Operators of outdoor machines need a waterproof, high-torque digital position servo. They use it to steer small ground vehicles and to work lifters, gates and clamps. These machines stand in rain and mud and get hosed down. The operator's own fitters maintain them and pay for every failure. They want to adjust the servo or change its electronics with hex keys, while it stays bolted to the machine. Parts that wear should be ones they can buy.

The servo drops into a panel opening 105 x 54 mm and is held by four M8 bolts on a 117 x 40 mm pattern. Existing levers, 100 mm long, take eight M3 screws on a 33 mm circle around a 24 mm central hole. The command is the usual hobby-servo pulse of 0.5 to 2.5 ms, through a three-pin plug.

About 3,000 will be made a year, to sell at about 180 euros. The maker has lathes, mills, presses and electronics assembly. Its regular suppliers offer castings, mouldings, sheet metal, extrusions, sintered parts, gear cutting, heat treatment, rubber and plating.

| Need | Target or limit |
|---|---|
| Stall torque | 37.2 N m (380 kg cm) |
| Continuous load | 13.7 N m, at 120 degrees/s on 24 V |
| Pull of the lever on the output | 372 N at stall |
| Travel | a full turn, position known throughout |
| Free play at the output | 0.6 degrees at most |
| Supply | 12 to 24 V DC, 5 A at most |
| Size with cable entry, without cable | 150 x 62 x 140 mm at most |
| Mass | 1 kg at most |
| Sealing | IP67 |

**Design reasoning**

**What 5 amps must do**

The hard case is stall: 37.2 N m at the output, with the 100 mm lever pulling sideways at 372 N. The supply gives 5 A, so efficiency matters as much as ratio.

I choose a brushed 545-size motor. A brushless one would spare the brushes but needs a third half-bridge and commutation sensing, which the price doesn't favour. This motor gives 28.5 mN m/A and draws 0.2 A free, so 5 A yields 4.8 x 28.5 = 137 mN m. With a ratio of 342.6 and an estimated 86% through the gears, that is 0.137 x 342.6 x 0.86 = 40 N m. A worm drive of the same ratio at 50% would need 37.2 / (342.6 x 0.5) = 0.217 N m, or 7.8 A. On a 12 V supply the 1.6 ohm winding passes 12 / 1.6 = 7.5 A at most. Spur gears it is.

At 13.7 N m the motor draws 1.8 A. Its winding of 1.6 ohm leaves 21.1 V of the 24, which is 7,060 rpm, or 124 degrees/s at the output.

**Folding the train into the opening**

Three stages would save a gear pair, but the width stops them. A 12-tooth pinion of module 1 allows at most a 56-tooth wheel in a 62 mm body. The other two stages must then make about 8.6:1 each, and an 11-tooth pinion of module 0.8 would need a wheel of 75 mm. Four stages fit: 14:71, 18:78, 11:49 and 12:42, with modules 0.4, 0.5, 0.8 and 1. The largest wheel is 43 mm across.

Four stages in a line would take 17 + 24 + 24 + 27 = 92 mm of centres, and about 131 mm with the output gear and motor at the ends. The opening is 105 mm. So I fold the train: the second and third stages run between the same two axes, 24 mm apart, and the first and third compound gears share the middle one. The wheels now span 92 mm.

The motor stands upright under the train at one end. The driver board lies beside it, under the output shaft.

**Teeth and journals**

At stall the last mesh carries 37.2 / 0.021 = 1,770 N along the pitch circle, 1.89 kN along the line of action. Over a 10 mm face of module 1 that is 177 N/mm² before any form factor; the strength of root and flank has still to be worked out. I use 16MnCr5, turned, hobbed and case-hardened. Sintering would want a press tool for every gear at only 3,000 a year, while these modules have standard hobs. Each compound gear is a pinion whose end is turned down to stub teeth and pressed into a broached wheel, so the teeth themselves carry the torque and no key is needed.

The second and third pinions are cut in one piece with their journals. They turn in needle cups above and PTFE-lined bushes below. The middle axis is the worst: the tangential parts of its two mesh forces add, and put about 1.4 kN on a cup rated at 2.7 kN static.

The motor pinion is 42CrMo4 tempered to 45 HRC, because its thin rim is stretched on the motor's shaft.

**The output shaft**

A 6002 ball bearing sits above the output gear and a 6900 below, 30 mm apart between centres. With mesh force and lever pull added in the worst direction, the upper one bears 1,885 x 20/30 + 372 x 47.6/30 = 1.85 kN of its 2.85 kN static rating. The lower bears 0.85 of 1.27 kN. Both margins are about 1.5.

The shaft is stainless 420, since its end stands in the wet. The narrowest section that carries the torque is the 10 mm waist below the hub's spline. There 37.2 N m makes 190 N/mm² of shear, equivalent to 330 N/mm² in tension, against a yield of 600 for the tempered bar. That covers a single stall; fatigue at the waist's ends, which have no fillets, must be calculated before release.

The hub is pressed on a 12 mm spline, size for size on the flanks, so it adds no play. An M4 screw keeps it there.

A potentiometer would wear and has a dead sector within the full turn. Instead a magnet on the shaft's foot faces an angle sensor on the board. There is no stop, and no cable crosses the joint.

**Three castings, one of them dry**

If the lower case held the lower bearings, every opening would disturb the gears, and a soft gasket would lie between the two halves of the gearbox. So a separate carrier holds the lower bearing, bushes, motor and board. It is dowelled and screwed metal to metal to the gear cover. The lower case keeps water out and holds the cable.

All three are die-cast in A380. Milling the lower case from solid would start from about a kilogram of aluminium to leave 2 mm walls. At 3,000 a year a die suits the price better. The dies ask for draft, even walls and cored holes; only joint and boss faces, seats, posts and holes are machined.

The carrier's shim seats are milled, because as-cast faces would scatter by more than the 0.2 mm of end play that the gear stacks have.

**Keeping water out, and cable in**

A silicone gasket 3.6 mm thick is squeezed to 3 mm between case and flange, 17%. Four posts on the case stop the squeeze there. The case screws pass outside the gasket and need no seals. A lip seal on a 14 mm track closes the neck; its lip clears the 12 mm spline during assembly.

On the end wall the cable gland would stand out past the panel opening. I slope that end of the case at 38 degrees and set the gland square on it. The gland then stays within the rim's outline, and the servo drops through with its cable fitted.

Four cores run to one latched plug on the board. A 130 mm loop inside lets the case come off with the gland tight. Motor and thermistor have their own plugs of different sizes.

**Building and opening it**

The gear cover lies on its back and receives seal, needle cups and dowels. The upper bearing is pressed on the shaft by its inner ring, and both go into the cover by the outer ring. Output gear and hub follow, each with the force taken by the shaft, so none passes through the balls. Magnet, compound gears and shims come next. The carrier, with bearing, bushes and motor in place, is lowered over the dowels, which enter before any journal does. Then come board, gasket and case.

A fitter removes four M3 screws from above the flange and draws the case down. Adjusters and board are then in reach and the gears stay shut. Trimmers would also need a small screwdriver, so the adjusters are three push buttons under the board, which the end of a hex key can press. Two shift the lever for the pulse then given, and the third makes the firmware store its place; done at both ends of the pulse, this sets centre and travel. The lever moves under power meanwhile, so hands and load must be off it. Changing the motor also means taking off the board and the carrier, since its screws enter from the gear side.

**Check against the brief**

- Stall torque: 40 N m calculated at 5 A, about 38 if the bushes run at a friction of 0.11. That leaves only 2 to 8%, which warm magnets can use up, so it is to be tested hot; if it falls short, the motor's limits of 5 and 5.2 A must rise at stall, where the supply gives less current than the motor takes.
- Continuous load: 13.7 N m at 124 degrees/s by calculation. The 3% in hand must cover the losses in bridge, leads and a warmer winding, so the speed is to be tested. The winding then makes 1.8² x 1.6 = 5 W of the 24 x 1.8 - 13.7 x 2.16 = 14 W that heat the case; the temperature in the sealed case is to be tested.
- Lever pull: met by calculation, with the bearing margin of 1.5.
- Travel: met for the full turn, which has no stop; reading the position throughout it is to be tested with the firmware.
- Play: thinned teeth give 0.06 / 21 rad = 0.16 degrees at the last mesh. I estimate 0.4 in all; to be tested.
- Supply: the board is meant to hold the motor to 5 A and open the bridge at 5.2 A; the limiter is to be tested.
- Size: met, 132 x 55.2 x 127 mm with the gland, of 150 x 62 x 140.
- Mass: met, 880 g of 1 kg.
- IP67: to be tested, and with a water jet too, since immersion doesn't cover hosing.
- Command: the three-pin plug is there; reading the pulse is to be tested with the firmware.
- Service: met for the board, which changes with hex keys, and for adjusting: the case screws' key, 2.5 mm across flats and 2.9 across corners, presses the buttons' 3.5 mm stems. Storing the settings is to be tested with the firmware. Motor, bearings, bushes and seal are catalogue parts; the gears wear too, and only the maker has them. The maker's spares list must therefore have the gears, and the motor with its pinion, thermistor and leads fitted.
- Panel and levers: met. The rim is 104 x 53 mm for 105 x 54, and the hub's boss 22 mm for 24.
- Bolts: the pattern is right, but holes of 8.1 mm leave an M8 bolt only 0.1; they must open to at least 8.4, the fine series of ISO 273.
- Price: not costed; parts, dies and labour must be priced against the 180 euros. Die castings, standard hobs, the brushed motor and catalogue bearings serve it.

The weak spots stay open, and the buyer must be asked whether lifters and clamps can do without a brake. There is no brake, so a load can drive the servo backward when the power is off, and a lifter would drop what it holds. A brake inside would also hold a clamp or gate shut on a trapped hand, so each lifter must have a lock or counterweight that holds its load without the servo, whether the power fails or the bridge opens. The manual must demand it. A manual may lie far from the machine, so a label of 44 x 30 mm demands it too; it is glued on top of the gear cover, in sight when the servo is bolted in. There is no clutch, so the lever must never reach a hard stop. Yet a clamp closes against one: the shock on the teeth needs a sum, or the linkage a spring. At stall the winding makes 40 W, so stall can't be held; a cut-out opens the bridge at 103 C on the can. There is no brake resistor either, so the firmware must slow a load that drives the supply voltage up. A new hub must be drawn on with an M4 stud and nut, because a blow would go through the lower bearing.

design.py (build123d, millimetres) builds the pieces and their assembly, and ends with product, the parts list, where each made piece names the folder of its shop programs. Its other words: bodies: what moves as one, the first standing still; joins: how the copies of a body hold; joints: a tree, each at 0 in the pose drawn; couples: gears, screws, belts and cables; cables: drawn only; order: each copy with the way it comes from, and how far; show: about six seconds of the product at work; stands: false if it is held, hung or bolted down; mounted: what a wall, door or bench holds; yearly: how many are made in a year; spec: the ratings, loads, sizes and flows of such a product; drives: what moves each axis; tools: tool points with their payload. Part 1 of 2:

FILE: design.py
"""Sealed 380 kg cm position servo: brushed motor, four spur stages, magnetic angle sensor and driver in one case."""
import math
from collections import namedtuple

from build123d import *


# Heights count from the joint face, the underside of the flange, where the three castings meet.
JOINT_Z = 82
STOCK = 0.4  # on the machined faces of the castings
LEAD_IN = 0.3  # chamfer of bores and shaft ends
THREAD_LEAD_IN = 0.2
# Interferences: stub teeth in a wheel, the hub on its spline, thin rings on their seats, and ball bearings, needle cups and dowels in a casting
SPLINE_PRESS, HUB_PRESS, RING_PRESS, SEAT_PRESS, CUP_PRESS, DOWEL_PRESS = 0.04, 0.02, 0.012, 0.01, 0.02, 0.02
PINION_PRESS = 0.02  # on the motor's plain shaft, as its maker asks
Thread = namedtuple("Thread", "d pitch clearance")
M25, M3, M4, M12 = Thread(2.5, 0.45, 2.9), Thread(3, 0.5, 3.4), Thread(4, 0.7, 4.5), Thread(12, 1.5, 12.3)

# Gear train, 342.6 : 1
Teeth = namedtuple("Teeth", "module count shift")
PRESSURE_ANGLE = 20
TOPPING = 0.03  # modules off the tips of the smallest pinions, which would be too pointed
THINNING = 0.03  # off each gear's teeth, for quench and centres; with the journals' play the output has 0.4 degrees of backlash


def stage(module, pinion, wheel, shift):
    return Teeth(module, pinion, shift), Teeth(module, wheel, -shift), module * (pinion + wheel) / 2


MOTOR_PINION, FIRST_WHEEL, MOTOR_CENTRES = stage(0.4, 14, 71, 0.5)
FIRST_PINION, SECOND_WHEEL, SHAFT_CENTRES = stage(0.5, 18, 78, 0.6)
SECOND_PINION, THIRD_WHEEL, _ = stage(0.8, 11, 49, 0.45)  # between the same two shafts
THIRD_PINION, OUTPUT_WHEEL, OUTPUT_CENTRES = stage(1, 12, 42, 0.5)

# Axes
OUTPUT = (-26, 0)
MIDDLE = (OUTPUT[0] + OUTPUT_CENTRES, 0)  # of the first and third gear
OUTER = (MIDDLE[0] + SHAFT_CENTRES, 0)  # of the second gear
MOTOR_BEARING = -11  # degrees, seen from the middle axis
MOTOR = (MIDDLE[0] + MOTOR_CENTRES * math.cos(math.radians(MOTOR_BEARING)), MOTOR_CENTRES * math.sin(math.radians(MOTOR_BEARING)))
HUB_ANGLE = 7.5

# The stack of gears, which run in grease
# The second and third pinion are cut on their own shafts, which turn in needle cups in the cover and in PTFE-lined bushes in the carrier.
# The first gear runs on the third pinion's lower journal.
Bearing = namedtuple("Bearing", "bore d width")
NEEDLE_CUP, CUP_BASE = Bearing(6, 10, 9), 0.5  # BK0609: 2.7 kN static; the third gear's bears 1.4 kN at stall
LARGE_BUSH, SMALL_BUSH = Bearing(6, 8, 4), Bearing(3, 4.5, 3)  # sold oversize for H7 seats; 45 and 30 N/mm2 at stall
LARGE_SEAT_L = LARGE_BUSH.width + 0.2  # the bush is pressed in flush, and ISO 3547 lets it be longer than its size
RUNNING_PLAY, SLIP_PLAY, NEEDLE_PLAY, END_PLAY = 0.03, 0.02, 0.01, 0.2
JOURNAL_R, SHIM_T, GEAR_GAP = 0.4, 0.5, 0.5
# A compound gear: the pinion's lower end is turned down to stub teeth, which are pressed into the broached wheel.
Cluster = namedtuple("Cluster", "pinion wheel length wheel_width stub_d pilot_d press")
FIRST = Cluster(FIRST_PINION, FIRST_WHEEL, 6, 2.5, 9.8, 8.8, RING_PRESS)
SECOND = Cluster(SECOND_PINION, SECOND_WHEEL, 8.5, 2.5, 10, 8.4, SPLINE_PRESS)
THIRD = Cluster(THIRD_PINION, THIRD_WHEEL, 15.5, 5, 13.6, 11.4, SPLINE_PRESS)
FLANK_PLAY = 0.04  # of a stub tooth in its groove; it is tight at its tip
BORE_CLOSURE = 0.01  # the first pinion's bore closes so much when its wheel is pressed on
DECK_Z = -8
FIRST_Z = DECK_Z + SHIM_T
SECOND_Z = FIRST_Z + FIRST.wheel_width + GEAR_GAP
THIRD_Z = FIRST_Z + FIRST.length
STACK_TOP = THIRD_Z + THIRD.length
PAD_Z = SECOND_Z - SHIM_T  # the carrier's pad under the second gear
BOSS_Z, OUTER_BOSS_Z = STACK_TOP + GEAR_GAP, SECOND_Z + SECOND.length + GEAR_GAP  # the cover's bosses over the gears
UPPER_JOURNAL_L = GEAR_GAP + NEEDLE_CUP.width - CUP_BASE - END_PLAY
PinionShaft = namedtuple("PinionShaft", "cluster bush lower_journal_l fillets")  # fillets: heights of the shoulders at which a journal ends in one
SECOND_SHAFT = PinionShaft(SECOND, SMALL_BUSH, SHIM_T + SMALL_BUSH.width - END_PLAY, [SECOND.length])
THIRD_SHAFT = PinionShaft(THIRD, LARGE_BUSH, FIRST.length + SHIM_T + LARGE_BUSH.width - END_PLAY, [0, THIRD.length])
MOTOR_PINION_L = 2.5  # pressed on flush with the shaft's end, it clears the motor's boss by 0.8 and the second wheel by 0.7

# Output shaft, bearings and seal
# At stall with the lever's pull the 6002 bears 1.9 kN of its 2.85 static, and the 6900 0.85 of 1.27.
UPPER_BEARING, LOWER_BEARING = Bearing(15, 32, 9), Bearing(10, 22, 6)
UPPER_RING_D, LOWER_RING_D = 20.4, 13.8  # outside of the inner rings
UPPER_SHOULDER_D, LOWER_SHOULDER_D = 19, 13  # the bearings ask for 17 and 12 at least
SHAFT_PLAY = 0.1  # between the lower bearing and its shoulder; the upper bearing is pressed home
LOWER_SHOULDER_Z = DECK_Z + SHAFT_PLAY
BEARING_TOP = BOSS_Z + UPPER_BEARING.width
SEAL, SEAL_GAP = Bearing(14, 22, 4), 0.5  # its lip clears the hub's spline, and the bearing clears its track
SEAL_TOP = BEARING_TOP + SEAL_GAP + SEAL.width
GEAR_SPLINE, GEAR_STUB_D, GEAR_PILOT_D = Teeth(0.8, 24, 0), 20, 18.4
OUTPUT_GEAR_W = 10
OUTPUT_GEAR_Z = STACK_TOP - OUTPUT_GEAR_W
RECESS_D, RECESS_DEPTH = 21, 1.5  # in the gear's top, for the collar of full spline teeth on which it seats
COLLAR_Z = STACK_TOP - RECESS_DEPTH
HUB_SPLINE, HUB_STUB_D, HUB_SPLINE_L = Teeth(0.4, 28, 0.4), 12, 8
SHAFT_FOOT = DECK_Z - LOWER_BEARING.width - 0.5
WAIST_D, SEAL_RAMP_L = 10, 4.4  # the hardened waist bears 330 N/mm2 at stall
HUB_SCREW_L, KNURL_COUNT, KNURL_DEPTH, KNURL_H = 8, 36, 0.12, 2.4

# Magnet and its holder
MAGNET_D, MAGNET_T, GLUE_GAP = 6, 2.5, 0.05
HOLDER_D, HOLDER_L, SPIGOT_D, SPIGOT_L = 9, 4.5, 5, 4
MAGNET_Z = SHAFT_FOOT - HOLDER_L

# Hub
HUB_Z = 32.6
DISC_D, DISC_T, HUB_BOSS_D, HUB_H = 40, 4, 22, 14
HUB_PCD, HUB_HOLES = 33, 8
HUB_EDGE = 0.4
HUB_ROOF, HUB_PILOT_D, CHIP_ROOM_D, CHIP_ROOM_W = 2, 10.8, 12.4, 1.5
SHAFT_TOP = HUB_Z + HUB_H - HUB_ROOF

# Gear cover
FLANGE_L, FLANGE_W, FLANGE_T, FLANGE_R = 132, 55.2, 5, 8
MOUNT_PITCH, MOUNT_D = (117, 40), 8.1  # for M8 bolts
CASE_SCREW_PITCH = (97, 46)
DOME_L, DOME_W, DOME_R, DOME_TOP = 101.2, 49, 14, 25
NECK_D, NECK_TOP = 27, 32
RIB_T, RIB_TOE, RIB_TOP = 2.6, 61, 24
EDGE_R, ROOT_R, SMALL_R = 0.9, 0.7, 0.5
OUTER_DRAFT, CORE_DRAFT, BOSS_DRAFT = 1.1, 2, 3
COVER_WALL = 2.1
COVER_MOUTH = (97.2, 45, 16)
CEILING_Z = DOME_TOP - COVER_WALL
BEARING_BOSS_D, CUP_BOSS_D, CUP_CORE_D, WEB_T, POCKET_R, NECK_HOLE_D = 37, 14.5, 8, 2.4, 1.2, 15
LABEL, LABEL_T, LABEL_AT = (44, 30, 2), 0.5, (21, 0)  # on the dome, beside the hub

# Carrier: the deck that bears motor, bushes, lower bearing and board
CARRIER_WALL, DECK_T, CARRIER_PLAY = 1.8, 3, 0.2
CARRIER_SCREWS = [(x, side * y) for x, y in ((-11.5, 20.5), (41.7, 17.1)) for side in (1, -1)]
DOWELS = [(13, side * 20.3) for side in (1, -1)]
DOWEL_D, DOWEL_L, DOWEL_SEAT_L = 3, 12, 4.5  # they enter the carrier before any journal does
DOWEL_HOLES_L = (DOWEL_SEAT_L + 1, DOWEL_L - DOWEL_SEAT_L + 1)  # in cover and carrier
DOWEL_TRAVEL = 0.3  # the carrier's second hole is a slot
LUG_D, LUG_BLEND_R, CARRIER_SCREW_L = 5, 2.2, 16
MOTOR_Z, MOTOR_PAD_D, MOTOR_SCREW_SEAT, MOTOR_SCREW_ROOM = -13, 33, -10, 6
PAD_D, PAD_L, PAD_HOLE_L = 7.8, 11, 4
SHIM_SEAT_D, DECK_FACE_D = 15, 30  # the large shim's seat sets the middle stack's end play: it is cast with stock, and milled with the deck under the first wheel
LOWER_BOSS_D, BUSH_BOSS_D = 27, 13
LEDGE_D, LEDGE_T = 18, 1.5  # under the lower bearing
BOARD_POST_D, BOARD_SCREW_L = 5.5, 6

# Lower case
CASE_DEPTH, CASE_L, CASE_W, CASE_R, CASE_DRAFT = 69, 99.2, 50, 16, 1.2
RIM_Z, RIM_H, RIM_L, RIM_W, RIM_R = -3, 9, 104, 53, 3.5
POST_D = 6.4
SLOPE_X, SLOPE_ANGLE, KEEL_R = -19.6, 38, 1.5
CASE_WALL, MOUTH_INSET = 2, 1.8
MOUTH = (CASE_L - 2 * MOUTH_INSET, CASE_W - 2 * MOUTH_INSET, CASE_R - MOUTH_INSET)
CASE_SCREW_L = 12
GLAND_UP_SLOPE = 17.5
GLAND_PAD_T, GLAND_PAD_D = 5, 20
SLOPE = Plane(origin=(SLOPE_X, 0, -CASE_DEPTH), x_dir=(0, 1, 0), z_dir=(-math.sin(math.radians(SLOPE_ANGLE)), 0, -math.cos(math.radians(SLOPE_ANGLE))))
GLAND = Plane(origin=SLOPE.from_local_coords((0, -GLAND_UP_SLOPE, 0)), x_dir=SLOPE.x_dir, z_dir=SLOPE.z_dir)

# Gasket, drawn free: the posts let the screws squeeze it to 3. It hugs the carrier, and its bead lies in a groove of the cover.
GASKET_OUTSIDE, GASKET_H, GASKET_R = (103.2, 52.2, 18.7), 3.6, 0.3  # inside the posts
BEAD_PATH, BEAD_W, BEAD_H, GROOVE_W = (100.8, 49.1, 17.6), 1.4, 1, 1.6

# Driver board: its origin is the angle sensor, on the output axis; the side with the sockets faces down
BOARD_Z, BOARD_T = -22, 1.6
BOARD_X, BOARD_W, BOARD_R, BOARD_SMALL_R = (-19.5, 23.5), 42, 11, 2
BOARD_HOLES, BOARD_HOLE_D = [(x, y) for x in (-13, 19.5) for y in (15, -15)], 2.7
BOARD_POSTS = [(OUTPUT[0] + x, y) for x, y in BOARD_HOLES]
SUPPLY_SOCKET, MOTOR_SOCKET = (-8.5, 4), (17.5, 2)  # x and poles; JST VH
VH_PITCH, VH_HOLE_D, VH_POST, VH_GRIP, VH_BASE_H, VH_PLUG_H = 3.96, 1.7, 1.14, 0.04, 3.2, 13.3
SENSOR_SOCKET = (19, -8.1)  # two poles; JST PH
PH_PITCH, PH_HOLE_D, PH_POST, PH_BASE_H, PH_H, PH_MATED_H = 2, 0.75, 0.5, 1.8, 6, 8
BUTTONS = [(OUTPUT[0] + x, -14) for x in (-5, 3, 11)]
BUTTON_W, BUTTON_H, BUTTON_STEM_D = 6, 7, 3.5  # tall, so that the steel key stays off the live board

# Motor, 545 size: 28.5 mN m/A, 1.6 ohm, 0.2 A free
MOTOR_D, MOTOR_L, MOTOR_CAP_L, MOTOR_REAR_BOSS_H = 35.8, 50, 7, 3
MOTOR_TAB_R, MOTOR_TAB_W, MOTOR_TAB_T, MOTOR_TAB_H, MOTOR_TAB_L = 11.8, 3.6, 0.4, 1.4, 4.6  # folded inward
MOTOR_SHAFT_D, MOTOR_SHAFT_L, MOTOR_BOSS_D, MOTOR_BOSS_H, MOTOR_SCREW_R = 3.175, 7.8, 13, 4.5, 12.5
MOTOR_SCREWS = [(MOTOR[0], MOTOR[1] + side * MOTOR_SCREW_R) for side in (1, -1)]
MOTOR_PILOT_D, MOTOR_PILOT_TOP = MOTOR_BOSS_D + 0.05, DECK_Z + 0.3
MOTOR_PINION_Z = MOTOR_Z + MOTOR_SHAFT_L - MOTOR_PINION_L
THERMISTOR_L, THERMISTOR_W, THERMISTOR_T = 12, 3.6, 0.6  # a film that is glued to the can
THERMISTOR_Z, THERMISTOR_BEARING = -48, 145  # its lower end; degrees, seen from the motor

# Gland and cable
GLAND_AF, GLAND_HEX_H, GLAND_H = 15, 6.8, 18
GLAND_NUT_Z, GLAND_NUT_HEX_Z, GLAND_NUT_HEX_H = 8, 11, 2.4
GLAND_CORNER_D, GLAND_EDGE = 17.1, 0.25
GLAND_THREAD_L, GLAND_NECK_D, GLAND_INSERT_D = 6, 12, 9.1
GLAND_RING, GLAND_RING_ROOM = (12, 1), 0.75  # the ring is drawn free and seals outside the thread
CABLE_D, POWER_LEAD_D, SIGNAL_LEAD_D, SENSOR_LEAD_D = 6, 2, 1.4, 0.9

ON_BASE = (Align.CENTER, Align.CENTER, Align.MIN)
FROM_TOP = (Align.CENTER, Align.CENTER, Align.MAX)


def level(z):
    return Plane.XY.offset(z)


def corners(pitch):
    return [(sx * pitch[0] / 2, sy * pitch[1] / 2) for sx, sy in ((1, 1), (-1, 1), (-1, -1), (1, -1))]


def inset(outline, by):
    length, width, radius = outline
    return length - 2 * by, width - 2 * by, radius - by


def rounded(outline, z):
    with BuildSketch(level(z)) as sketch:
        RectangleRounded(*outline)
    return sketch.sketch


def band(outside, inside, z):
    with BuildSketch(level(z)) as sketch:
        RectangleRounded(*outside)
        RectangleRounded(*inside, mode=Mode.SUBTRACT)
    return sketch.sketch


def circles(places, d, z):
    with BuildSketch(level(z)) as sketch:
        with Locations(*places):
            Circle(d / 2)
    return sketch.sketch


def section(points):
    """Half of a round piece's section, from (radius, z) points."""
    with BuildSketch(Plane.XZ) as sketch:
        with BuildLine():
            Polyline(*points, close=True)
        make_face()
    return sketch.sketch


def bore(d, mouth, floor, lead=LEAD_IN, point_d=0):
    """A hole from its chamfered mouth to its floor, which is flat or ends in the point of a drill of point_d."""
    way = math.copysign(1, floor - mouth)
    tip = [(point_d / 2, floor), (0, floor + way * point_d / 2 / math.tan(math.radians(59)))] if point_d else [(0, floor)]
    tip = [p for p in tip if p != (d / 2, floor)]
    with BuildPart() as hole:
        revolve(section([(0, mouth), (d / 2 + lead, mouth), *([(d / 2, mouth + way * lead)] if lead else []), (d / 2, floor), *tip]), Axis.Z)
    return hole.part


def tapped_depths(thread, engaged):
    """Depths of thread and drill for a screw that enters so far."""
    return engaged + 2 * thread.pitch, engaged + 4 * thread.pitch


def tapped(thread, mouth, way, engaged):
    full, drilled = tapped_depths(thread, engaged)
    core = thread.d - thread.pitch
    with BuildPart() as hole:
        add(bore(thread.d, mouth, mouth + way * full, lead=THREAD_LEAD_IN))
        add(bore(core, mouth, mouth + way * drilled, lead=0, point_d=core))
    return hole.part


# ---------------------------------------------------------------- teeth

def tip_d(teeth):
    return teeth.module * (teeth.count + 2 * (1 + teeth.shift - TOPPING * (teeth.count <= 12)))


def polar(radius, angle):
    return radius * math.cos(angle), radius * math.sin(angle)


def involute(teeth, low, high, thinner):
    """(radius, angle from the tooth's middle) along one flank."""
    alpha, pitch_r = math.radians(PRESSURE_ANGLE), teeth.module * teeth.count / 2
    half = (teeth.module * (math.pi / 2 + 2 * teeth.shift * math.tan(alpha)) - thinner) / (2 * pitch_r) + math.tan(alpha) - alpha
    radii = [low + (high - low) * (k / 4) ** 1.5 for k in range(5)]
    angles = [math.acos(min(1, pitch_r * math.cos(alpha) / r)) for r in radii]
    return [(r, half - math.tan(a) + a) for r, a in zip(radii, angles)]


def root_fillet(teeth):
    """(radius, angle from the tooth's middle) along the curve that the hob's rounded tip leaves."""
    m, alpha, pitch_r = teeth.module, math.radians(PRESSURE_ANGLE), teeth.module * teeth.count / 2
    tip_r = 0.38 * m
    across = m * math.pi / 4 + THINNING / 2 - (1.25 * m - tip_r) * math.tan(alpha) - tip_r / math.cos(alpha)
    points = []
    for normal in (f * (math.pi / 2 - alpha) for f in (0, 0.65, 1)):
        u, v = across + tip_r * math.sin(normal), m * (teeth.shift - 1.25) + tip_r * (1 - math.cos(normal))
        x = -v * math.tan(normal)
        points.append((math.hypot(x, pitch_r + v), math.pi / teeth.count - math.atan2(x, pitch_r + v) + (x - u) / pitch_r))
    return points


def toothed(count, curves):
    """An outline of teeth, the first on +X; curves: one flank from root to tip, as arcs through three points each."""
    (root_r, root), (top_r, top), pitch = curves[0][0], curves[-1][-1], 2 * math.pi / count
    edges = []
    for middle in (k * pitch for k in range(count)):
        edges += [Edge.make_three_point_arc(*(polar(r, middle + side * a) for r, a in curve)) for curve in curves for side in (-1, 1)]
        edges.append(Edge.make_three_point_arc(*(polar(top_r, middle + a) for a in (-top, 0, top))))
        edges.append(Edge.make_three_point_arc(*(polar(root_r, middle + a) for a in (root, pitch / 2, pitch - root))))
    face = Face(Wire(edges))
    return face if face.normal_at().Z > 0 else -face


def gear_outline(teeth, beyond=0.05):
    """beyond: modules by which the teeth stand past the blank, whose outside then gives the tips."""
    root = root_fillet(teeth)
    flank = involute(teeth, root[-1][0], tip_d(teeth) / 2 + beyond * teeth.module, THINNING)
    flank[0] = root[-1]
    return toothed(teeth.count, [root, flank[::2]] if teeth.count > 25 else [root, flank[:3], flank[2:]])


def spline_hole(teeth, pilot_d, major_d, play=FLANK_PLAY):
    return toothed(teeth.count, [involute(teeth, pilot_d / 2, major_d / 2, THINNING - play)[::2]])


def meshed(wheel, wheel_angle, pinion, bearing):
    """The angle at which a pinion meshes with a wheel, from which it lies at that bearing."""
    return bearing + 180 + 180 / pinion.count + (bearing - wheel_angle) * wheel.count / pinion.count


# ---------------------------------------------------------------- castings

def cored_bore(centre, d, low, high):
    """The die's pin for a blind seat, which leaves stock on its wall and roof."""
    with BuildPart() as pin:
        extrude(circles([centre], d - 1.2 * STOCK, low), high - STOCK - low, taper=CORE_DRAFT)
        fillet(at_height(pin.edges(), high - STOCK), SMALL_R)
    return pin.part


def gear_room(outline, z):
    """The room for the gears, less the lugs for the carrier's screws and dowels."""
    length, width, radius = outline
    with BuildSketch(level(z)) as room:
        RectangleRounded(*outline)
        for x, y in CARRIER_SCREWS + DOWELS:
            outward = math.degrees(math.atan2(y - math.copysign(width / 2 - radius, y), max(x - length / 2 + radius, 0)))
            with Locations(Pos(x, y) * Rot(0, 0, outward) * Pos(LUG_D, 0)):
                SlotCenterToCenter(2 * LUG_D, LUG_D, mode=Mode.SUBTRACT)
        offset(amount=-LUG_BLEND_R)
        offset(amount=LUG_BLEND_R)
    return room.sketch


def at_height(edges, z):
    return [e for e in edges if abs(e.bounding_box().min.Z - z) < 1e-4 and abs(e.bounding_box().max.Z - z) < 1e-4]


def end_rib():
    """The gusset between the dome's end and the flange, with a rounded back."""
    lean = (RIB_TOE - DOME_L / 2 + 0.6) / (RIB_TOP - FLANGE_T)
    with BuildPart() as rib:
        with BuildSketch(level(FLANGE_T - 1)):
            with Locations((DOME_L / 2, 0)):
                Rectangle(3 * (RIB_TOE - DOME_L / 2), RIB_T)
        extrude(amount=RIB_TOP - FLANGE_T + 1, taper=OUTER_DRAFT)
        split(bisect_by=Plane(origin=(RIB_TOE, 0, FLANGE_T), z_dir=(1, 0, lean)), keep=Keep.BOTTOM)
        fillet(rib.faces().sort_by(Axis.X)[-1].edges().sort_by(SortBy.LENGTH)[-2:], ROOT_R)
    return rib.part


def cover_room():
    """What the core of the cover's die forms."""
    ribs_z = BOSS_Z - STOCK
    with BuildPart() as room:
        extrude(gear_room(COVER_MOUTH, -STOCK), ribs_z + STOCK, taper=CORE_DRAFT)
        with BuildSketch(level(ribs_z)) as pockets:  # between the three bosses, the web that ties them and the ribs to the walls
            add(Pos(0, 0, -ribs_z) * room.faces().sort_by(Axis.Z)[-1])
            with Locations(OUTPUT):
                Circle(BEARING_BOSS_D / 2, mode=Mode.SUBTRACT)
            with Locations(MIDDLE, OUTER):
                Circle(CUP_BOSS_D / 2, mode=Mode.SUBTRACT)
                Rectangle(WEB_T, DOME_W, mode=Mode.SUBTRACT)
            with Locations(((OUTPUT[0] + OUTER[0]) / 2, 0)):
                Rectangle(OUTER[0] - OUTPUT[0], WEB_T, mode=Mode.SUBTRACT)
            offset(amount=-POCKET_R)
            offset(amount=POCKET_R)
        extrude(pockets.sketch, CEILING_Z - ribs_z, dir=(0, 0, 1), taper=CORE_DRAFT)
        fillet(at_height(room.edges(), CEILING_Z), SMALL_R)
        extrude(circles([OUTER], CUP_BOSS_D, ribs_z), OUTER_BOSS_Z - BOSS_Z, taper=CORE_DRAFT, mode=Mode.SUBTRACT)
        add(cored_bore(OUTPUT, UPPER_BEARING.d, ribs_z, BEARING_TOP))
        add(cored_bore(OUTPUT, SEAL.d, BEARING_TOP - 1, SEAL_TOP))
        add(cored_bore(OUTPUT, NECK_HOLE_D, SEAL_TOP - 1, NECK_TOP + 1.5))
        for centre, z in ((MIDDLE, BOSS_Z), (OUTER, OUTER_BOSS_Z)):
            add(cored_bore(centre, NEEDLE_CUP.d, z - STOCK, z + NEEDLE_CUP.width))
        add(cored_bore(OUTER, CUP_CORE_D, OUTER_BOSS_Z + NEEDLE_CUP.width - 1, CEILING_Z + STOCK))  # hollows the tall boss
    return room.part


def cover_casting():
    with BuildPart() as cover:
        extrude(rounded((FLANGE_L, FLANGE_W, FLANGE_R), -STOCK), FLANGE_T + STOCK, taper=2 * OUTER_DRAFT)
        fillet(at_height(cover.edges(), FLANGE_T), EDGE_R)
        extrude(rounded((DOME_L, DOME_W, DOME_R), FLANGE_T), DOME_TOP - FLANGE_T, taper=OUTER_DRAFT)
        fillet(at_height(cover.edges(), DOME_TOP), EDGE_R)
        extrude(circles([OUTPUT], NECK_D, DOME_TOP), NECK_TOP - DOME_TOP, taper=2 * OUTER_DRAFT)
        fillet([e for e in at_height(cover.edges(), DOME_TOP) + at_height(cover.edges(), NECK_TOP) if e.is_closed], STOCK)
        add(end_rib())
        add(end_rib(), rotation=(0, 0, 180))
        roots = [e for e in at_height(cover.edges(), FLANGE_T) if abs(e.center().Y) < DOME_W / 2 + 0.1 and abs(e.center().X) < RIB_TOE + 0.1]
        seams = [e for e in cover.edges() if abs(e.center().Y) < RIB_T and abs(abs(e.center().X) - DOME_L / 2) < 0.5 and FLANGE_T + 1 < e.center().Z < RIB_TOP]
        fillet(roots + seams, SMALL_R)
        add(cover_room(), mode=Mode.SUBTRACT)
        extrude(band(inset(BEAD_PATH, -GROOVE_W / 2), inset(BEAD_PATH, GROOVE_W / 2), -STOCK), STOCK + BEAD_H, mode=Mode.SUBTRACT)  # gasket's groove
        extrude(circles(corners(MOUNT_PITCH), MOUNT_D - 1.2 * STOCK, -STOCK), FLANGE_T + STOCK, taper=BOSS_DRAFT + 1, mode=Mode.SUBTRACT)
    return cover.part


def make_gear_cover():
    with BuildPart() as cover:
        add(cover_casting())
        split(bisect_by=Plane.XY)  # joint face
        extrude(circles([OUTPUT], BEARING_BOSS_D + 2, BOSS_Z), -2 * STOCK, mode=Mode.SUBTRACT)
        for centre, z in ((MIDDLE, BOSS_Z), (OUTER, OUTER_BOSS_Z)):
            extrude(circles([centre], CUP_BOSS_D + 2, z), -2 * STOCK, mode=Mode.SUBTRACT)
            with Locations(centre):
                add(bore(NEEDLE_CUP.d - CUP_PRESS, z, z + NEEDLE_CUP.width), mode=Mode.SUBTRACT)
        with Locations(OUTPUT):
            add(bore(UPPER_BEARING.d - SEAT_PRESS, BOSS_Z, BEARING_TOP), mode=Mode.SUBTRACT)
            add(bore(SEAL.d, BEARING_TOP, SEAL_TOP), mode=Mode.SUBTRACT)
            add(bore(NECK_HOLE_D, SEAL_TOP, NECK_TOP, lead=0), mode=Mode.SUBTRACT)
        with Locations(*DOWELS):
            add(bore(DOWEL_D - DOWEL_PRESS, 0, DOWEL_HOLES_L[0], point_d=DOWEL_D - DOWEL_PRESS), mode=Mode.SUBTRACT)
        with Locations(*CARRIER_SCREWS):
            add(tapped(M25, 0, 1, CARRIER_SCREW_L + DECK_Z - DECK_T), mode=Mode.SUBTRACT)
        extrude(circles(corners(MOUNT_PITCH), MOUNT_D, 0), FLANGE_T, mode=Mode.SUBTRACT)
        extrude(circles(corners(CASE_SCREW_PITCH), M3.clearance, 0), FLANGE_T + 1, mode=Mode.SUBTRACT)
    return cover.part


def carrier_room():
    """What the upper half of the carrier's die forms."""
    with BuildPart() as room:
        extrude(gear_room(inset(MOUTH, CARRIER_PLAY + CARRIER_WALL), STOCK), DECK_Z - STOCK, taper=BOSS_DRAFT + 1)
        fillet(at_height(room.edges(), DECK_Z), ROOT_R)
        with BuildSketch(level(DECK_Z)):  # pad for the small bush
            with Locations((OUTER[0] + (PAD_L - PAD_D) / 2, OUTER[1])):
                SlotOverall(PAD_L, PAD_D)
        extrude(amount=PAD_Z + STOCK - DECK_Z, taper=BOSS_DRAFT + 2, mode=Mode.SUBTRACT)
        fillet(room.faces().sort_by(Axis.Z)[0].inner_wires()[0].edges(), SMALL_R)
        extrude(circles([MIDDLE], SHIM_SEAT_D, DECK_Z), STOCK, taper=60, mode=Mode.SUBTRACT)  # stock on the large shim's seat
        extrude(circles([OUTPUT], LOWER_BEARING.d - 1.2 * STOCK, DECK_Z), STOCK - LOWER_BEARING.width, taper=BOSS_DRAFT + 1)
        extrude(circles([OUTPUT], LEDGE_D, DECK_Z - LOWER_BEARING.width + STOCK), -LEDGE_T - STOCK, taper=2 * BOSS_DRAFT)
    return room.part


def carrier_casting():
    under = DECK_Z - DECK_T
    with BuildPart() as carrier:
        extrude(rounded(inset(MOUTH, CARRIER_PLAY), STOCK), under - STOCK, taper=1.5 * OUTER_DRAFT)
        extrude(circles([OUTPUT], LOWER_BOSS_D, under), DECK_T - LOWER_BEARING.width - LEDGE_T, taper=BOSS_DRAFT)
        extrude(circles([MOTOR], MOTOR_PAD_D, under), MOTOR_Z - STOCK - under, taper=2 * BOSS_DRAFT)
        extrude(circles([MIDDLE], BUSH_BOSS_D, under), MOTOR_Z - STOCK - under, taper=2 * BOSS_DRAFT)
        extrude(circles(BOARD_POSTS, BOARD_POST_D + 0.7, under), BOARD_Z - STOCK - under, taper=CORE_DRAFT)
        outer = carrier.faces().filter_by(Plane.XY).filter_by_position(Axis.Z, under - 0.01, under + 0.01)[0]
        fillet([e for wire in outer.inner_wires() for e in wire.edges() if e.is_closed], SMALL_R)
        add(carrier_room(), mode=Mode.SUBTRACT)
        extrude(circles([MOTOR], MOTOR_PILOT_D - 1.2 * STOCK, MOTOR_Z - STOCK), DECK_Z - MOTOR_Z + STOCK, taper=BOSS_DRAFT + 1, mode=Mode.SUBTRACT)
    return carrier.part


def make_carrier():
    with BuildPart() as carrier:
        add(carrier_casting())
        split(bisect_by=Plane.XY, keep=Keep.BOTTOM)  # joint face
        split(bisect_by=level(BOARD_Z))  # ends of the posts
        extrude(circles([OUTER], 2 * PAD_L, PAD_Z), STOCK, mode=Mode.SUBTRACT)
        extrude(circles([MIDDLE], DECK_FACE_D, DECK_Z), STOCK, mode=Mode.SUBTRACT)  # large shim's seat
        extrude(circles([MOTOR], MOTOR_PAD_D + 1, MOTOR_Z), -STOCK, mode=Mode.SUBTRACT)
        extrude(circles([MIDDLE], BUSH_BOSS_D + 1, MOTOR_Z), -STOCK, mode=Mode.SUBTRACT)
        with Locations(OUTPUT):
            add(bore(LOWER_BEARING.d - SEAT_PRESS, DECK_Z, DECK_Z - LOWER_BEARING.width), mode=Mode.SUBTRACT)
        with Locations(MIDDLE):
            add(bore(LARGE_BUSH.d, DECK_Z, DECK_Z - LARGE_SEAT_L), mode=Mode.SUBTRACT)
        with Locations(OUTER):
            add(bore(SMALL_BUSH.d, PAD_Z, PAD_Z - PAD_HOLE_L), mode=Mode.SUBTRACT)
        with Locations(MOTOR):
            add(bore(MOTOR_PILOT_D, MOTOR_Z, MOTOR_PILOT_TOP), mode=Mode.SUBTRACT)
        with Locations(*DOWELS):
            add(bore(DOWEL_D + SLIP_PLAY, 0, -DOWEL_HOLES_L[1], point_d=DOWEL_D), mode=Mode.SUBTRACT)
        with BuildSketch():
            with Locations(DOWELS[1]):
                SlotCenterToCenter(DOWEL_TRAVEL, DOWEL_D + SLIP_PLAY, rotation=90)
        extrude(amount=-DOWEL_HOLES_L[1], mode=Mode.SUBTRACT)
        extrude(circles(MOTOR_SCREWS, M3.clearance, DECK_Z), MOTOR_Z - DECK_Z, mode=Mode.SUBTRACT)
        extrude(circles(MOTOR_SCREWS, MOTOR_SCREW_ROOM, DECK_Z), MOTOR_SCREW_SEAT - DECK_Z, mode=Mode.SUBTRACT)
        extrude(circles(CARRIER_SCREWS, M25.clearance, 0), DECK_Z - DECK_T, mode=Mode.SUBTRACT)
        with Locations(*BOARD_POSTS):
            add(tapped(M25, BOARD_Z, 1, BOARD_SCREW_L - BOARD_T), mode=Mode.SUBTRACT)
    return carrier.part


def case_room():
    """What the core of the lower case's die forms."""
    with BuildPart() as pad:  # thickens the slope for the gland's thread
        with BuildSketch(GLAND.offset(-CASE_WALL / 2)):
            Circle(GLAND_PAD_D / 2 + GLAND_PAD_T - CASE_WALL / 2)
        extrude(amount=CASE_WALL / 2 - GLAND_PAD_T, taper=45)
    with BuildPart() as room:
        extrude(rounded(MOUTH, RIM_Z + STOCK), CASE_WALL - CASE_DEPTH - RIM_Z - STOCK, taper=CASE_DRAFT)
        split(bisect_by=SLOPE.offset(-CASE_WALL), keep=Keep.BOTTOM)
        fillet(keel_edges(room.part), EDGE_R)
        add(pad.part, mode=Mode.SUBTRACT)
    return room.part


def keel_edges(tub):
    """The edges round the bottom and the slope."""
    faces = [f for f in tub.faces().filter_by(GeomType.PLANE) if f.normal_at().Z < -0.5]
    return list({e for f in faces for e in f.edges()})


def case_casting():
    with BuildPart() as case:
        extrude(rounded((CASE_L, CASE_W, CASE_R), RIM_Z - RIM_H), RIM_H - RIM_Z - CASE_DEPTH, taper=CASE_DRAFT)
        split(bisect_by=SLOPE, keep=Keep.BOTTOM)
        fillet(keel_edges(case.part), KEEL_R)
        extrude(rounded((RIM_L, RIM_W, RIM_R), RIM_Z + STOCK), -RIM_H - STOCK, taper=1.5 * OUTER_DRAFT)
        fillet(at_height(case.edges(), RIM_Z - RIM_H), SMALL_R)
        extrude(circles(corners(CASE_SCREW_PITCH), POST_D + STOCK, RIM_Z + STOCK), -RIM_Z, taper=BOSS_DRAFT)
        add(case_room(), mode=Mode.SUBTRACT)
    return case.part


def make_lower_case():
    with BuildPart() as case:
        add(case_casting())
        split(bisect_by=level(RIM_Z), keep=Keep.BOTTOM)  # seal face
        extrude(circles(corners(CASE_SCREW_PITCH), POST_D, RIM_Z), -RIM_Z)  # posts, milled round
        with Locations(*corners(CASE_SCREW_PITCH)):
            add(tapped(M3, 0, -1, CASE_SCREW_L - FLANGE_T), mode=Mode.SUBTRACT)
        with Locations(GLAND):  # M12 x 1.5
            Cylinder(M12.d / 2, 2 * GLAND_PAD_T + 2, mode=Mode.SUBTRACT)
    return case.part


def make_gasket():
    top = GASKET_H / 2
    with BuildPart() as gasket:
        extrude(band(GASKET_OUTSIDE, inset(MOUTH, CARRIER_PLAY), 0), top, both=True)
        fillet(at_height(gasket.edges(), top) + at_height(gasket.edges(), -top), GASKET_R)
        extrude(band(inset(BEAD_PATH, -BEAD_W / 2), inset(BEAD_PATH, BEAD_W / 2), top), BEAD_H)
        fillet(at_height(gasket.edges(), top + BEAD_H), GASKET_R)
    return gasket.part


# ---------------------------------------------------------------- gears and shafts

def pinion_profile(cluster):
    """The outside of a pinion's blank, from its stub end on z = 0 to its top."""
    stub, tip, seat, length = (cluster.stub_d + cluster.press) / 2, tip_d(cluster.pinion) / 2, cluster.wheel_width, cluster.length
    return [(stub - LEAD_IN, 0), (stub, LEAD_IN), (stub, seat), (tip, seat), (tip, length - LEAD_IN), (tip - LEAD_IN, length)]


def pinion_shaft_profile(shaft):
    """The outside of a pinion with its two journals, from the lower end to the upper."""
    lower, upper = (shaft.bush.bore - RUNNING_PLAY) / 2, (NEEDLE_CUP.bore - NEEDLE_PLAY) / 2
    foot, shoulder = -shaft.lower_journal_l, shaft.cluster.length
    top = shoulder + UPPER_JOURNAL_L
    return [(lower - LEAD_IN, foot), (lower, foot + LEAD_IN), (lower, 0), *pinion_profile(shaft.cluster), (upper, shoulder), (upper, top - LEAD_IN), (upper - LEAD_IN, top)]


def hobbed(profile, teeth):
    with BuildPart() as gear:
        revolve(section(profile), Axis.Z)
        extrude(gear_outline(teeth), max(z for _, z in profile) + 1, both=True, mode=Mode.INTERSECT)
    return gear.part


def pinion_shaft(shaft):
    profile = pinion_shaft_profile(shaft)
    with BuildPart() as pinion:
        add(hobbed([(0, profile[0][1]), *profile, (0, profile[-1][1])], shaft.cluster.pinion))
        fillet([e for z in shaft.fillets for e in at_height(pinion.edges(), z) if e.is_closed], JOURNAL_R)
    return pinion.part


def splined_wheel(teeth, width, spline, pilot_d, stub_d):
    with BuildPart() as wheel:
        extrude(gear_outline(teeth, beyond=0), width)
        extrude(spline_hole(spline, pilot_d, stub_d), width, mode=Mode.SUBTRACT)
        add([bore(pilot_d - 0.02, mouth, floor) for mouth, floor in ((0, 1), (width, width - 1))], mode=Mode.SUBTRACT)  # lead-ins
    return wheel.part


def cluster_wheel(cluster):
    return splined_wheel(cluster.wheel, cluster.wheel_width, cluster.pinion, cluster.pilot_d, cluster.stub_d)


def motor_pinion_profile():
    hole, tip, edge, top = (MOTOR_SHAFT_D - PINION_PRESS) / 2, tip_d(MOTOR_PINION) / 2, THREAD_LEAD_IN, MOTOR_PINION_L
    return [(hole + edge, 0), (tip - edge, 0), (tip, edge), (tip, top - edge), (tip - edge, top), (hole + edge, top), (hole, top - edge), (hole, edge)]


def make_motor_pinion():
    return hobbed(motor_pinion_profile(), MOTOR_PINION)


def first_pinion_profile():
    """Its upper chamfer clears the fillet of the journal that it runs on."""
    hole, relief, top = (LARGE_BUSH.bore + BORE_CLOSURE) / 2, JOURNAL_R + 0.1, FIRST.length
    return [(hole + LEAD_IN, 0), *pinion_profile(FIRST), (hole + relief, top), (hole, top - relief), (hole, LEAD_IN)]


def make_first_wheel():
    return cluster_wheel(FIRST)


def make_first_pinion():
    return hobbed(first_pinion_profile(), FIRST_PINION)


def make_second_wheel():
    return cluster_wheel(SECOND)


def make_second_pinion():
    return pinion_shaft(SECOND_SHAFT)


def make_third_wheel():
    return cluster_wheel(THIRD)


def make_third_pinion():
    return pinion_shaft(THIRD_SHAFT)


def make_output_gear():
    with BuildPart() as gear:
        add(splined_wheel(OUTPUT_WHEEL, OUTPUT_GEAR_W, GEAR_SPLINE, GEAR_PILOT_D, GEAR_STUB_D))
        add(bore(RECESS_D, OUTPUT_GEAR_W, OUTPUT_GEAR_W - RECESS_DEPTH), mode=Mode.SUBTRACT)
    return gear.part


def shaft_profile(stub_d=GEAR_STUB_D + SPLINE_PRESS, spline_d=HUB_STUB_D + HUB_PRESS):
    """The outside of the shaft, from its foot to its top; both splines are ground down to stub teeth."""
    foot, journal, track, waist = LOWER_BEARING.bore / 2, UPPER_BEARING.bore / 2, SEAL.bore / 2, WAIST_D / 2
    lower, upper, collar, stub, spline = LOWER_SHOULDER_D / 2, UPPER_SHOULDER_D / 2, tip_d(GEAR_SPLINE) / 2, stub_d / 2, spline_d / 2
    shoulder, spline_foot = BOSS_Z, SHAFT_TOP - HUB_SPLINE_L
    entry, lead = GEAR_STUB_D / 2 - LEAD_IN, HUB_STUB_D / 2 - 2 * LEAD_IN  # where the chamfers of the splines begin
    return [
        (foot - LEAD_IN, SHAFT_FOOT), (foot, SHAFT_FOOT + LEAD_IN), (foot, LOWER_SHOULDER_Z), (lower, LOWER_SHOULDER_Z), (lower, OUTPUT_GEAR_Z - GEAR_GAP), (lower + GEAR_GAP, OUTPUT_GEAR_Z),
        (entry, OUTPUT_GEAR_Z), (stub, OUTPUT_GEAR_Z + stub - entry), (stub, COLLAR_Z),
        (collar, COLLAR_Z), (collar, shoulder - collar + upper), (upper, shoulder),
        (journal, shoulder), (journal, BEARING_TOP), (track, BEARING_TOP + SEAL_GAP), (track, SEAL_TOP),
        (waist, SEAL_TOP + SEAL_RAMP_L), (waist, spline_foot - 0.5), (spline, spline_foot + 0.7),
        (spline, SHAFT_TOP - spline + lead), (lead, SHAFT_TOP)]


def make_output_shaft():
    with BuildPart() as shaft:
        revolve(section([(0, SHAFT_FOOT), *shaft_profile(), (0, SHAFT_TOP)]), Axis.Z)
        for teeth, low, high in ((GEAR_SPLINE, DECK_Z, BEARING_TOP), (HUB_SPLINE, SEAL_TOP + SEAL_RAMP_L, SHAFT_TOP + 1)):
            with BuildSketch(level(low)):
                Circle(tip_d(teeth))
                add(gear_outline(teeth), mode=Mode.SUBTRACT)
            extrude(amount=high - low, mode=Mode.SUBTRACT)
        add(tapped(M4, SHAFT_TOP, -1, HUB_SCREW_L - HUB_ROOF), mode=Mode.SUBTRACT)
        add(bore(SPIGOT_D, SHAFT_FOOT, SHAFT_FOOT + SPIGOT_L + 1, point_d=SPIGOT_D), mode=Mode.SUBTRACT)
    return shaft.part


def hub_profile():
    """The hub's outside, from the underside to the top."""
    disc, boss = DISC_D / 2, HUB_BOSS_D / 2
    return [(disc - HUB_EDGE, 0), (disc, HUB_EDGE), (disc, DISC_T - HUB_EDGE), (disc - HUB_EDGE, DISC_T), (boss, DISC_T), (boss, HUB_H - HUB_EDGE), (boss - HUB_EDGE, HUB_H)]


def hub_holes():
    return [polar(HUB_PCD / 2, 2 * math.pi * k / HUB_HOLES) for k in range(HUB_HOLES)]


def hub_spline():
    """Size for size on the flanks and tight at the tips: the hub is pressed on and has no play, and its screw keeps it there."""
    return spline_hole(HUB_SPLINE, HUB_PILOT_D, HUB_STUB_D, play=0)


def make_hub():
    floor = HUB_H - HUB_ROOF
    with BuildPart() as hub:
        revolve(section([(0, 0), *hub_profile(), (0, HUB_H)]), Axis.Z)
        fillet([e for e in at_height(hub.edges(), DISC_T) if e.radius < HUB_PCD / 2], HUB_EDGE)
        add(bore(HUB_PILOT_D - 0.02, 0, floor, lead=3 * LEAD_IN), mode=Mode.SUBTRACT)
        extrude(circles([(0, 0)], CHIP_ROOM_D, floor), -CHIP_ROOM_W, mode=Mode.SUBTRACT)
        extrude(hub_spline(), floor - CHIP_ROOM_W / 2, mode=Mode.SUBTRACT)
        extrude(circles([(0, 0)], M4.clearance, floor), HUB_ROOF, mode=Mode.SUBTRACT)
        with Locations(level(DISC_T)):
            with Locations(*hub_holes()):
                CounterSinkHole(M3.d / 2, M3.d / 2 + THREAD_LEAD_IN, DISC_T, 90)
    return hub.part


def holder_profile():
    """The magnet holder's outside, from the magnet's face to the spigot's end."""
    body, spigot, end = HOLDER_D / 2, (SPIGOT_D - GLUE_GAP) / 2, HOLDER_L + SPIGOT_L
    return [(body - LEAD_IN, 0), (body, LEAD_IN), (body, HOLDER_L), (spigot, HOLDER_L), (spigot, end - LEAD_IN), (spigot - LEAD_IN, end)]


def make_magnet_holder():
    with BuildPart() as holder:
        revolve(section([(0, 0), *holder_profile(), (0, HOLDER_L + SPIGOT_L)]), Axis.Z)
        add(bore(MAGNET_D + GLUE_GAP, 0, MAGNET_T), mode=Mode.SUBTRACT)
    return holder.part


def poles(count, pitch=VH_PITCH):
    return [(k - (count - 1) / 2) * pitch for k in range(count)]


def make_driver_board():
    with BuildPart() as board:
        with BuildSketch() as outline:
            with Locations((sum(BOARD_X) / 2, 0)):
                Rectangle(BOARD_X[1] - BOARD_X[0], BOARD_W)
            fillet(outline.vertices().group_by(Axis.X)[0], BOARD_R)
            fillet(outline.vertices().group_by(Axis.X)[-1], BOARD_SMALL_R)
            with Locations(*BOARD_HOLES):
                Circle(BOARD_HOLE_D / 2, mode=Mode.SUBTRACT)
            with Locations(*[(x, y) for x, count in (SUPPLY_SOCKET, MOTOR_SOCKET) for y in poles(count)]):
                Circle(VH_HOLE_D / 2, mode=Mode.SUBTRACT)
            with Locations(*[(SENSOR_SOCKET[0], SENSOR_SOCKET[1] + y) for y in poles(2, PH_PITCH)]):
                Circle(PH_HOLE_D / 2, mode=Mode.SUBTRACT)
        extrude(amount=BOARD_T)
    return board.part


# ---------------------------------------------------------------- bought parts

def make_motor():
    with BuildPart() as motor:
        Cylinder(MOTOR_D / 2, MOTOR_L - MOTOR_CAP_L, align=FROM_TOP)
        fillet(at_height(motor.edges(), 0), 0.9)
        extrude(circles([(0, 0)], MOTOR_D - 1, -MOTOR_L), MOTOR_CAP_L)  # end cap
        Cylinder(MOTOR_BOSS_D / 2, MOTOR_BOSS_H, align=ON_BASE)
        Cylinder(MOTOR_SHAFT_D / 2 + 0.02, 2 * MOTOR_BOSS_H + 2, mode=Mode.SUBTRACT)
        with Locations((0, 0, -MOTOR_L)):
            Cylinder(MOTOR_BOSS_D / 2, MOTOR_REAR_BOSS_H, align=FROM_TOP)  # rear bearing
            for side in (1, -1):  # terminals
                with Locations((0, side * MOTOR_TAB_R)):
                    Box(MOTOR_TAB_W, MOTOR_TAB_T, MOTOR_TAB_H, align=FROM_TOP)
                with Locations((0, side * (MOTOR_TAB_R - MOTOR_TAB_L / 2), -MOTOR_TAB_H)):
                    Box(MOTOR_TAB_W, MOTOR_TAB_L, MOTOR_TAB_T, align=ON_BASE)
        with Locations((0, MOTOR_SCREW_R), (0, -MOTOR_SCREW_R)):
            Cylinder(M3.d / 2, 6, align=FROM_TOP, mode=Mode.SUBTRACT)
        with Locations((MOTOR_D / 2, 0, -12), (-MOTOR_D / 2, 0, -12)):
            Box(4, 12.5, 12, mode=Mode.SUBTRACT)  # cooling windows
    return motor.part


def make_motor_shaft():
    with BuildPart() as shaft:
        extrude(circles([(0, 0)], MOTOR_SHAFT_D, MOTOR_SHAFT_L), -MOTOR_SHAFT_L - MOTOR_BOSS_H - 0.9)
        chamfer(at_height(shaft.edges(), MOTOR_SHAFT_L), 0.2)
    return shaft.part


def make_thermistor():
    """Bent to the motor's can, about whose axis it is drawn."""
    with BuildPart() as film:
        add(make_ring(MOTOR_D, MOTOR_D + 2 * THERMISTOR_T, THERMISTOR_L))
        Box(MOTOR_D, THERMISTOR_W, THERMISTOR_L, align=(Align.MIN, Align.CENTER, Align.MIN), mode=Mode.INTERSECT)
    return film.part


def make_ring(inside, outside, length, edge=0.0):
    with BuildPart() as ring:
        Cylinder(outside / 2, length, align=ON_BASE)
        if edge:
            chamfer(ring.edges().filter_by(GeomType.CIRCLE), edge)
        if inside:
            Hole(inside / 2)
    return ring.part


def make_inner_ring(bearing, ring_d):
    return make_ring(bearing.bore, ring_d, bearing.width)


def make_outer_ring(bearing, ring_d):
    return make_ring(ring_d + 0.4, bearing.d, bearing.width, LEAD_IN)


def make_shim(bush):
    return make_ring(bush.bore + SLIP_PLAY, 2 * bush.bore, SHIM_T)


def make_needle_bearing():
    """The cup is open on z = 0."""
    with BuildPart() as cup:
        Cylinder(NEEDLE_CUP.d / 2, NEEDLE_CUP.width, align=ON_BASE)
        fillet(cup.edges().filter_by(GeomType.CIRCLE), 0.8 * CUP_BASE)
        add(bore(NEEDLE_CUP.bore + SLIP_PLAY, 0, NEEDLE_CUP.width - CUP_BASE), mode=Mode.SUBTRACT)
    return cup.part


def make_pin(d, length):
    with BuildPart() as pin:
        Cylinder(d / 2, length, align=ON_BASE)
        chamfer(pin.edges().filter_by(GeomType.CIRCLE), 0.08 * d)
    return pin.part


def make_shaft_seal():
    """The closed back lies on z = 0; lip and spring face up, toward the water. The lip is drawn free."""
    r, h, w = SEAL.bore / 2, (SEAL.d - SEAL.bore) / 2, SEAL.width
    ring = [(0.93, 0), (1, 0.1), (1, 0.9), (0.93, 1), (0.76, 1), (0.72, 0.95), (0.72, 0.28)]
    lip = [(0.3, 0.28), (0.25, 0.42), (0.3, 0.56), (0.3, 0.76), (0.36, 0.8), (0.36, 0.88), (0.3, 0.95), (0.23, 0.95), (-0.06, 0.72), (0.205, 0.28), (0.22, 0)]
    with BuildPart() as seal:
        revolve(section([(r + a * h, b * w) for a, b in ring] + [(r + a * w, b * w) for a, b in lip]), Axis.Z)
        with Locations((0, 0, 0.66 * w)):
            Torus(r + 0.34 * w, 0.07 * w)  # garter spring
    return seal.part


def make_cap_screw(thread, length):
    """ISO 4762."""
    head, key = {2.5: (4.5, 2), 3: (5.5, 2.5), 4: (7, 3)}[thread.d]
    with BuildPart() as screw:
        Cylinder(head / 2, thread.d, align=ON_BASE)
        fillet(at_height(screw.edges(), thread.d), 0.15 * thread.d)
        Cylinder(thread.d / 2, length, align=FROM_TOP)
        chamfer(at_height(screw.edges(), -length), 0.12 * thread.d)
        with BuildSketch(level(thread.d)):
            RegularPolygon(key / 2, 6, major_radius=False)
        extrude(amount=-0.55 * thread.d, mode=Mode.SUBTRACT)
    return screw.part


def make_hub_screw():
    with BuildPart() as screw:
        add(make_cap_screw(M4, HUB_SCREW_L))
        with BuildSketch():  # straight knurl of the head
            with PolarLocations(screw.part.bounding_box().max.X, KNURL_COUNT):
                RegularPolygon(KNURL_DEPTH, 4)
        extrude(amount=KNURL_H, mode=Mode.SUBTRACT)
    return screw.part


def hexagon(z, height):
    with BuildPart() as nut:
        extrude(circles([(0, 0)], GLAND_CORNER_D, z), height)
        chamfer(nut.edges().filter_by(GeomType.CIRCLE), GLAND_EDGE)
        with BuildSketch(level(z)):
            RegularPolygon(GLAND_AF / 2, 6, major_radius=False, rotation=15)
        extrude(amount=height, mode=Mode.INTERSECT)
    return nut.part

def make_gland_body():
    ring_d, cord = GLAND_RING
    with BuildPart() as body:
        add(hexagon(0, GLAND_HEX_H))
        extrude(circles([(0, 0)], GLAND_NECK_D, GLAND_HEX_H), 0.7 * GLAND_H - GLAND_HEX_H)
        extrude(circles([(0, 0)], M12.d, 0), -GLAND_THREAD_L)
        chamfer(at_height(body.edges(), -GLAND_THREAD_L), 0.7)
        add(make_ring(ring_d, ring_d + 2.6 * cord, GLAND_RING_ROOM), mode=Mode.SUBTRACT)  # groove of the O-ring
        Hole(CABLE_D / 2 + 0.4)
        extrude(circles([(0, 0)], GLAND_INSERT_D, GLAND_HEX_H), GLAND_H, mode=Mode.SUBTRACT)
    return body.part


def make_gland_insert():
    a, b = CABLE_D / 2, GLAND_INSERT_D / 2 - 0.05
    with BuildPart() as insert:
        revolve(section([(a, GLAND_HEX_H), (b, GLAND_HEX_H), (b, 0.75 * GLAND_H), (a + 0.6, 0.95 * GLAND_H), (a, 0.95 * GLAND_H)]), Axis.Z)
    return insert.part


def make_gland_nut():
    mouth, neck = CABLE_D / 2 + 0.7, GLAND_NECK_D / 2
    with BuildPart() as nut:
        extrude(circles([(0, 0)], GLAND_AF - 0.2, GLAND_NUT_Z), GLAND_H - GLAND_NUT_Z)
        fillet(at_height(nut.edges(), GLAND_H), 2)
        add(hexagon(GLAND_NUT_HEX_Z, GLAND_NUT_HEX_H))
        inside = [(0, GLAND_NUT_Z), (neck, GLAND_NUT_Z), (neck, 0.72 * GLAND_H), (GLAND_INSERT_D / 2, 0.75 * GLAND_H), (mouth, 0.95 * GLAND_H), (mouth, GLAND_H), (0, GLAND_H)]
        revolve(section(inside), Axis.Z, mode=Mode.SUBTRACT)
    return nut.part


def make_gland_ring():
    ring_d, cord = GLAND_RING
    with BuildPart() as ring:
        Torus((ring_d + cord) / 2, cord / 2)
    return ring.part


def make_socket(count):
    """JST VH header; the board's face is z = 0, and the wall that keys and latches the plug stands on -X."""
    length = count * VH_PITCH - 0.06
    with BuildPart() as socket:
        with Locations((0.55, 0)):
            Box(8.5, length, VH_BASE_H, align=ON_BASE)
        with Locations((-3.1, 0)):
            Box(1.2, length - 2.4, 9.4, align=ON_BASE)
        with Locations(*[(0, y, -3.7) for y in poles(count)]):
            Box(VH_POST, VH_POST, 14.6, align=ON_BASE)
    return socket.part


def make_plug(count):
    """JST VH housing with its crimp contacts; the mating face is z = 0."""
    with BuildPart() as plug:
        with Locations((0.9, 0)):
            Box(6.6, count * VH_PITCH - 0.06, VH_PLUG_H, align=ON_BASE)
        with Locations((-3.4, 0, 6.6)):
            Box(2.6, 4, 2, align=ON_BASE)
        with Locations((-4.25, 0, 3)):
            Box(0.9, 4, 9, align=ON_BASE)  # latch
        with Locations(*[(0, y) for y in poles(count)]):  # the contacts spring on the posts
            Box(VH_POST - VH_GRIP, VH_POST - VH_GRIP, 8, align=ON_BASE, mode=Mode.SUBTRACT)
        with Locations(*[(0, y, VH_PLUG_H) for y in poles(count)]):
            Box(2.8, 2.8, 1.5, align=FROM_TOP, mode=Mode.SUBTRACT)
    return plug.part


def make_sensor_socket():
    """JST PH header, two poles; the board's face is z = 0."""
    with BuildPart() as socket:
        with Locations((0.55, 0)):
            Box(4.5, 5.9, PH_H, align=ON_BASE)
        with Locations((0.55, 0, PH_BASE_H)):
            Box(3.5, 4.9, PH_H, align=ON_BASE, mode=Mode.SUBTRACT)
        with Locations(*[(0, y, -3.4) for y in poles(2, PH_PITCH)]):
            Box(PH_POST, PH_POST, 8.7, align=ON_BASE)
    return socket.part


def make_sensor_plug():
    """JST PH housing with its crimp contacts; the mating face is z = 0."""
    with BuildPart() as plug:
        with Locations((0.55, 0)):
            Box(3.3, 4.7, PH_MATED_H - PH_BASE_H, align=ON_BASE)
        with Locations((0.55, 0, PH_MATED_H - PH_BASE_H)):
            Box(4.5, 5.8, 1, align=FROM_TOP)  # grip
        with Locations(*[(0, y) for y in poles(2, PH_PITCH)]):
            Box(PH_POST - VH_GRIP, PH_POST - VH_GRIP, 4, align=ON_BASE, mode=Mode.SUBTRACT)
    return plug.part


def make_push_button():
    """Surface-mounted; the board's face is z = 0."""
    with BuildPart() as button:
        Box(BUTTON_W, BUTTON_W, BUTTON_H / 2, align=ON_BASE)
        Cylinder(BUTTON_STEM_D / 2, BUTTON_H, align=ON_BASE)
        with Locations((2.25, 0), (-2.25, 0)):
            Box(0.7, BUTTON_W + 3, 0.3, align=ON_BASE)  # legs
    return button.part


def make_label():
    with BuildPart() as label:
        extrude(rounded(LABEL, 0), LABEL_T)
    return label.part


def make_signal_plug():
    """Three-pin hobby servo plug, 2.54 pitch; the leads enter at x = 0."""
    with BuildPart() as plug:
        Box(14, 7.9, 2.6, align=(Align.MAX, Align.CENTER, Align.CENTER))
        chamfer(plug.edges().filter_by(Axis.X).group_by(Axis.Z)[-1], 0.6)
        with Locations(*[(-14, k * 2.54) for k in (-1, 0, 1)]):
            Box(12, 1, 1, mode=Mode.SUBTRACT)
    return plug.part


def make_ferrule():
    """Wire-end ferrule along -X; the lead enters at x = 0."""
    with BuildPart() as ferrule:
        with BuildSketch(Plane.YZ):
            Circle(1.6)
        extrude(amount=-6)
        with BuildSketch(Plane.YZ):
            Circle(0.85)
        extrude(amount=-14)
    return ferrule.part


# ---------------------------------------------------------------- assembly

def place(xy, z, angle=0, flipped=False):
    return Location((xy[0], xy[1], JOINT_Z + z), (0, 0, angle)) * Rotation(180 * flipped, 0, 0)


def point(xy, z):
    return [xy[0], xy[1], JOINT_Z + z]


CENTRE = (0, 0)
THIRD_ANGLE = meshed(OUTPUT_WHEEL, HUB_ANGLE, THIRD_PINION, 0)
SECOND_ANGLE = meshed(THIRD_WHEEL, THIRD_ANGLE, SECOND_PINION, 0)
FIRST_ANGLE = meshed(SECOND_WHEEL, SECOND_ANGLE, FIRST_PINION, 180)
ROTOR_ANGLE = meshed(FIRST_WHEEL, FIRST_ANGLE, MOTOR_PINION, MOTOR_BEARING)
BOARD_FACE = BOARD_Z - BOARD_T
SUPPLY_AT, MOTOR_LEADS_AT = (OUTPUT[0] + SUPPLY_SOCKET[0], 0), (OUTPUT[0] + MOTOR_SOCKET[0], 0)
SENSOR_LEADS_AT = (OUTPUT[0] + SENSOR_SOCKET[0], -SENSOR_SOCKET[1])
ON_CAN = place(MOTOR, THERMISTOR_Z, THERMISTOR_BEARING)
ON_SLOPE = place(CENTRE, 0) * GLAND.location
SHEATH_END, LEAD_END_X = (-110, 8), -140
SIGNAL_PLUG_AT = (LEAD_END_X, SHEATH_END[1] + 8, 1.3)
FERRULES_AT = [(LEAD_END_X, SHEATH_END[1] - y, 1.6) for y in (9, 3)]

if __name__ == "__main__":
    needle_bearing, dowel = make_needle_bearing(), make_pin(DOWEL_D, DOWEL_L)
    case_screw, motor_screw = make_cap_screw(M3, CASE_SCREW_L), make_cap_screw(M3, 6)
    carrier_screw, board_screw = make_cap_screw(M25, CARRIER_SCREW_L), make_cap_screw(M25, BOARD_SCREW_L)
    ferrule, push_button = make_ferrule(), make_push_button()
    assembly = Compound(children=[
        place(CENTRE, 0) * make_gear_cover(),  # Gear cover-1
        place(CENTRE, 0) * make_carrier(),  # Carrier-1
        place(CENTRE, 0) * make_lower_case(),  # Lower case-1
        place(CENTRE, RIM_Z / 2) * make_gasket(),  # Gasket-1
        place(OUTPUT, HUB_Z, HUB_ANGLE) * make_hub(),  # Hub-1
        place(OUTPUT, HUB_Z + HUB_H, HUB_ANGLE) * make_hub_screw(),  # Hub screw-1
        place(OUTPUT, 0, HUB_ANGLE) * make_output_shaft(),  # Output shaft-1
        place(OUTPUT, OUTPUT_GEAR_Z, HUB_ANGLE) * make_output_gear(),  # Output gear-1
        place(OUTPUT, MAGNET_Z) * make_magnet_holder(),  # Magnet holder-1
        place(OUTPUT, MAGNET_Z) * make_ring(0, MAGNET_D, MAGNET_T, 0.15),  # Magnet-1
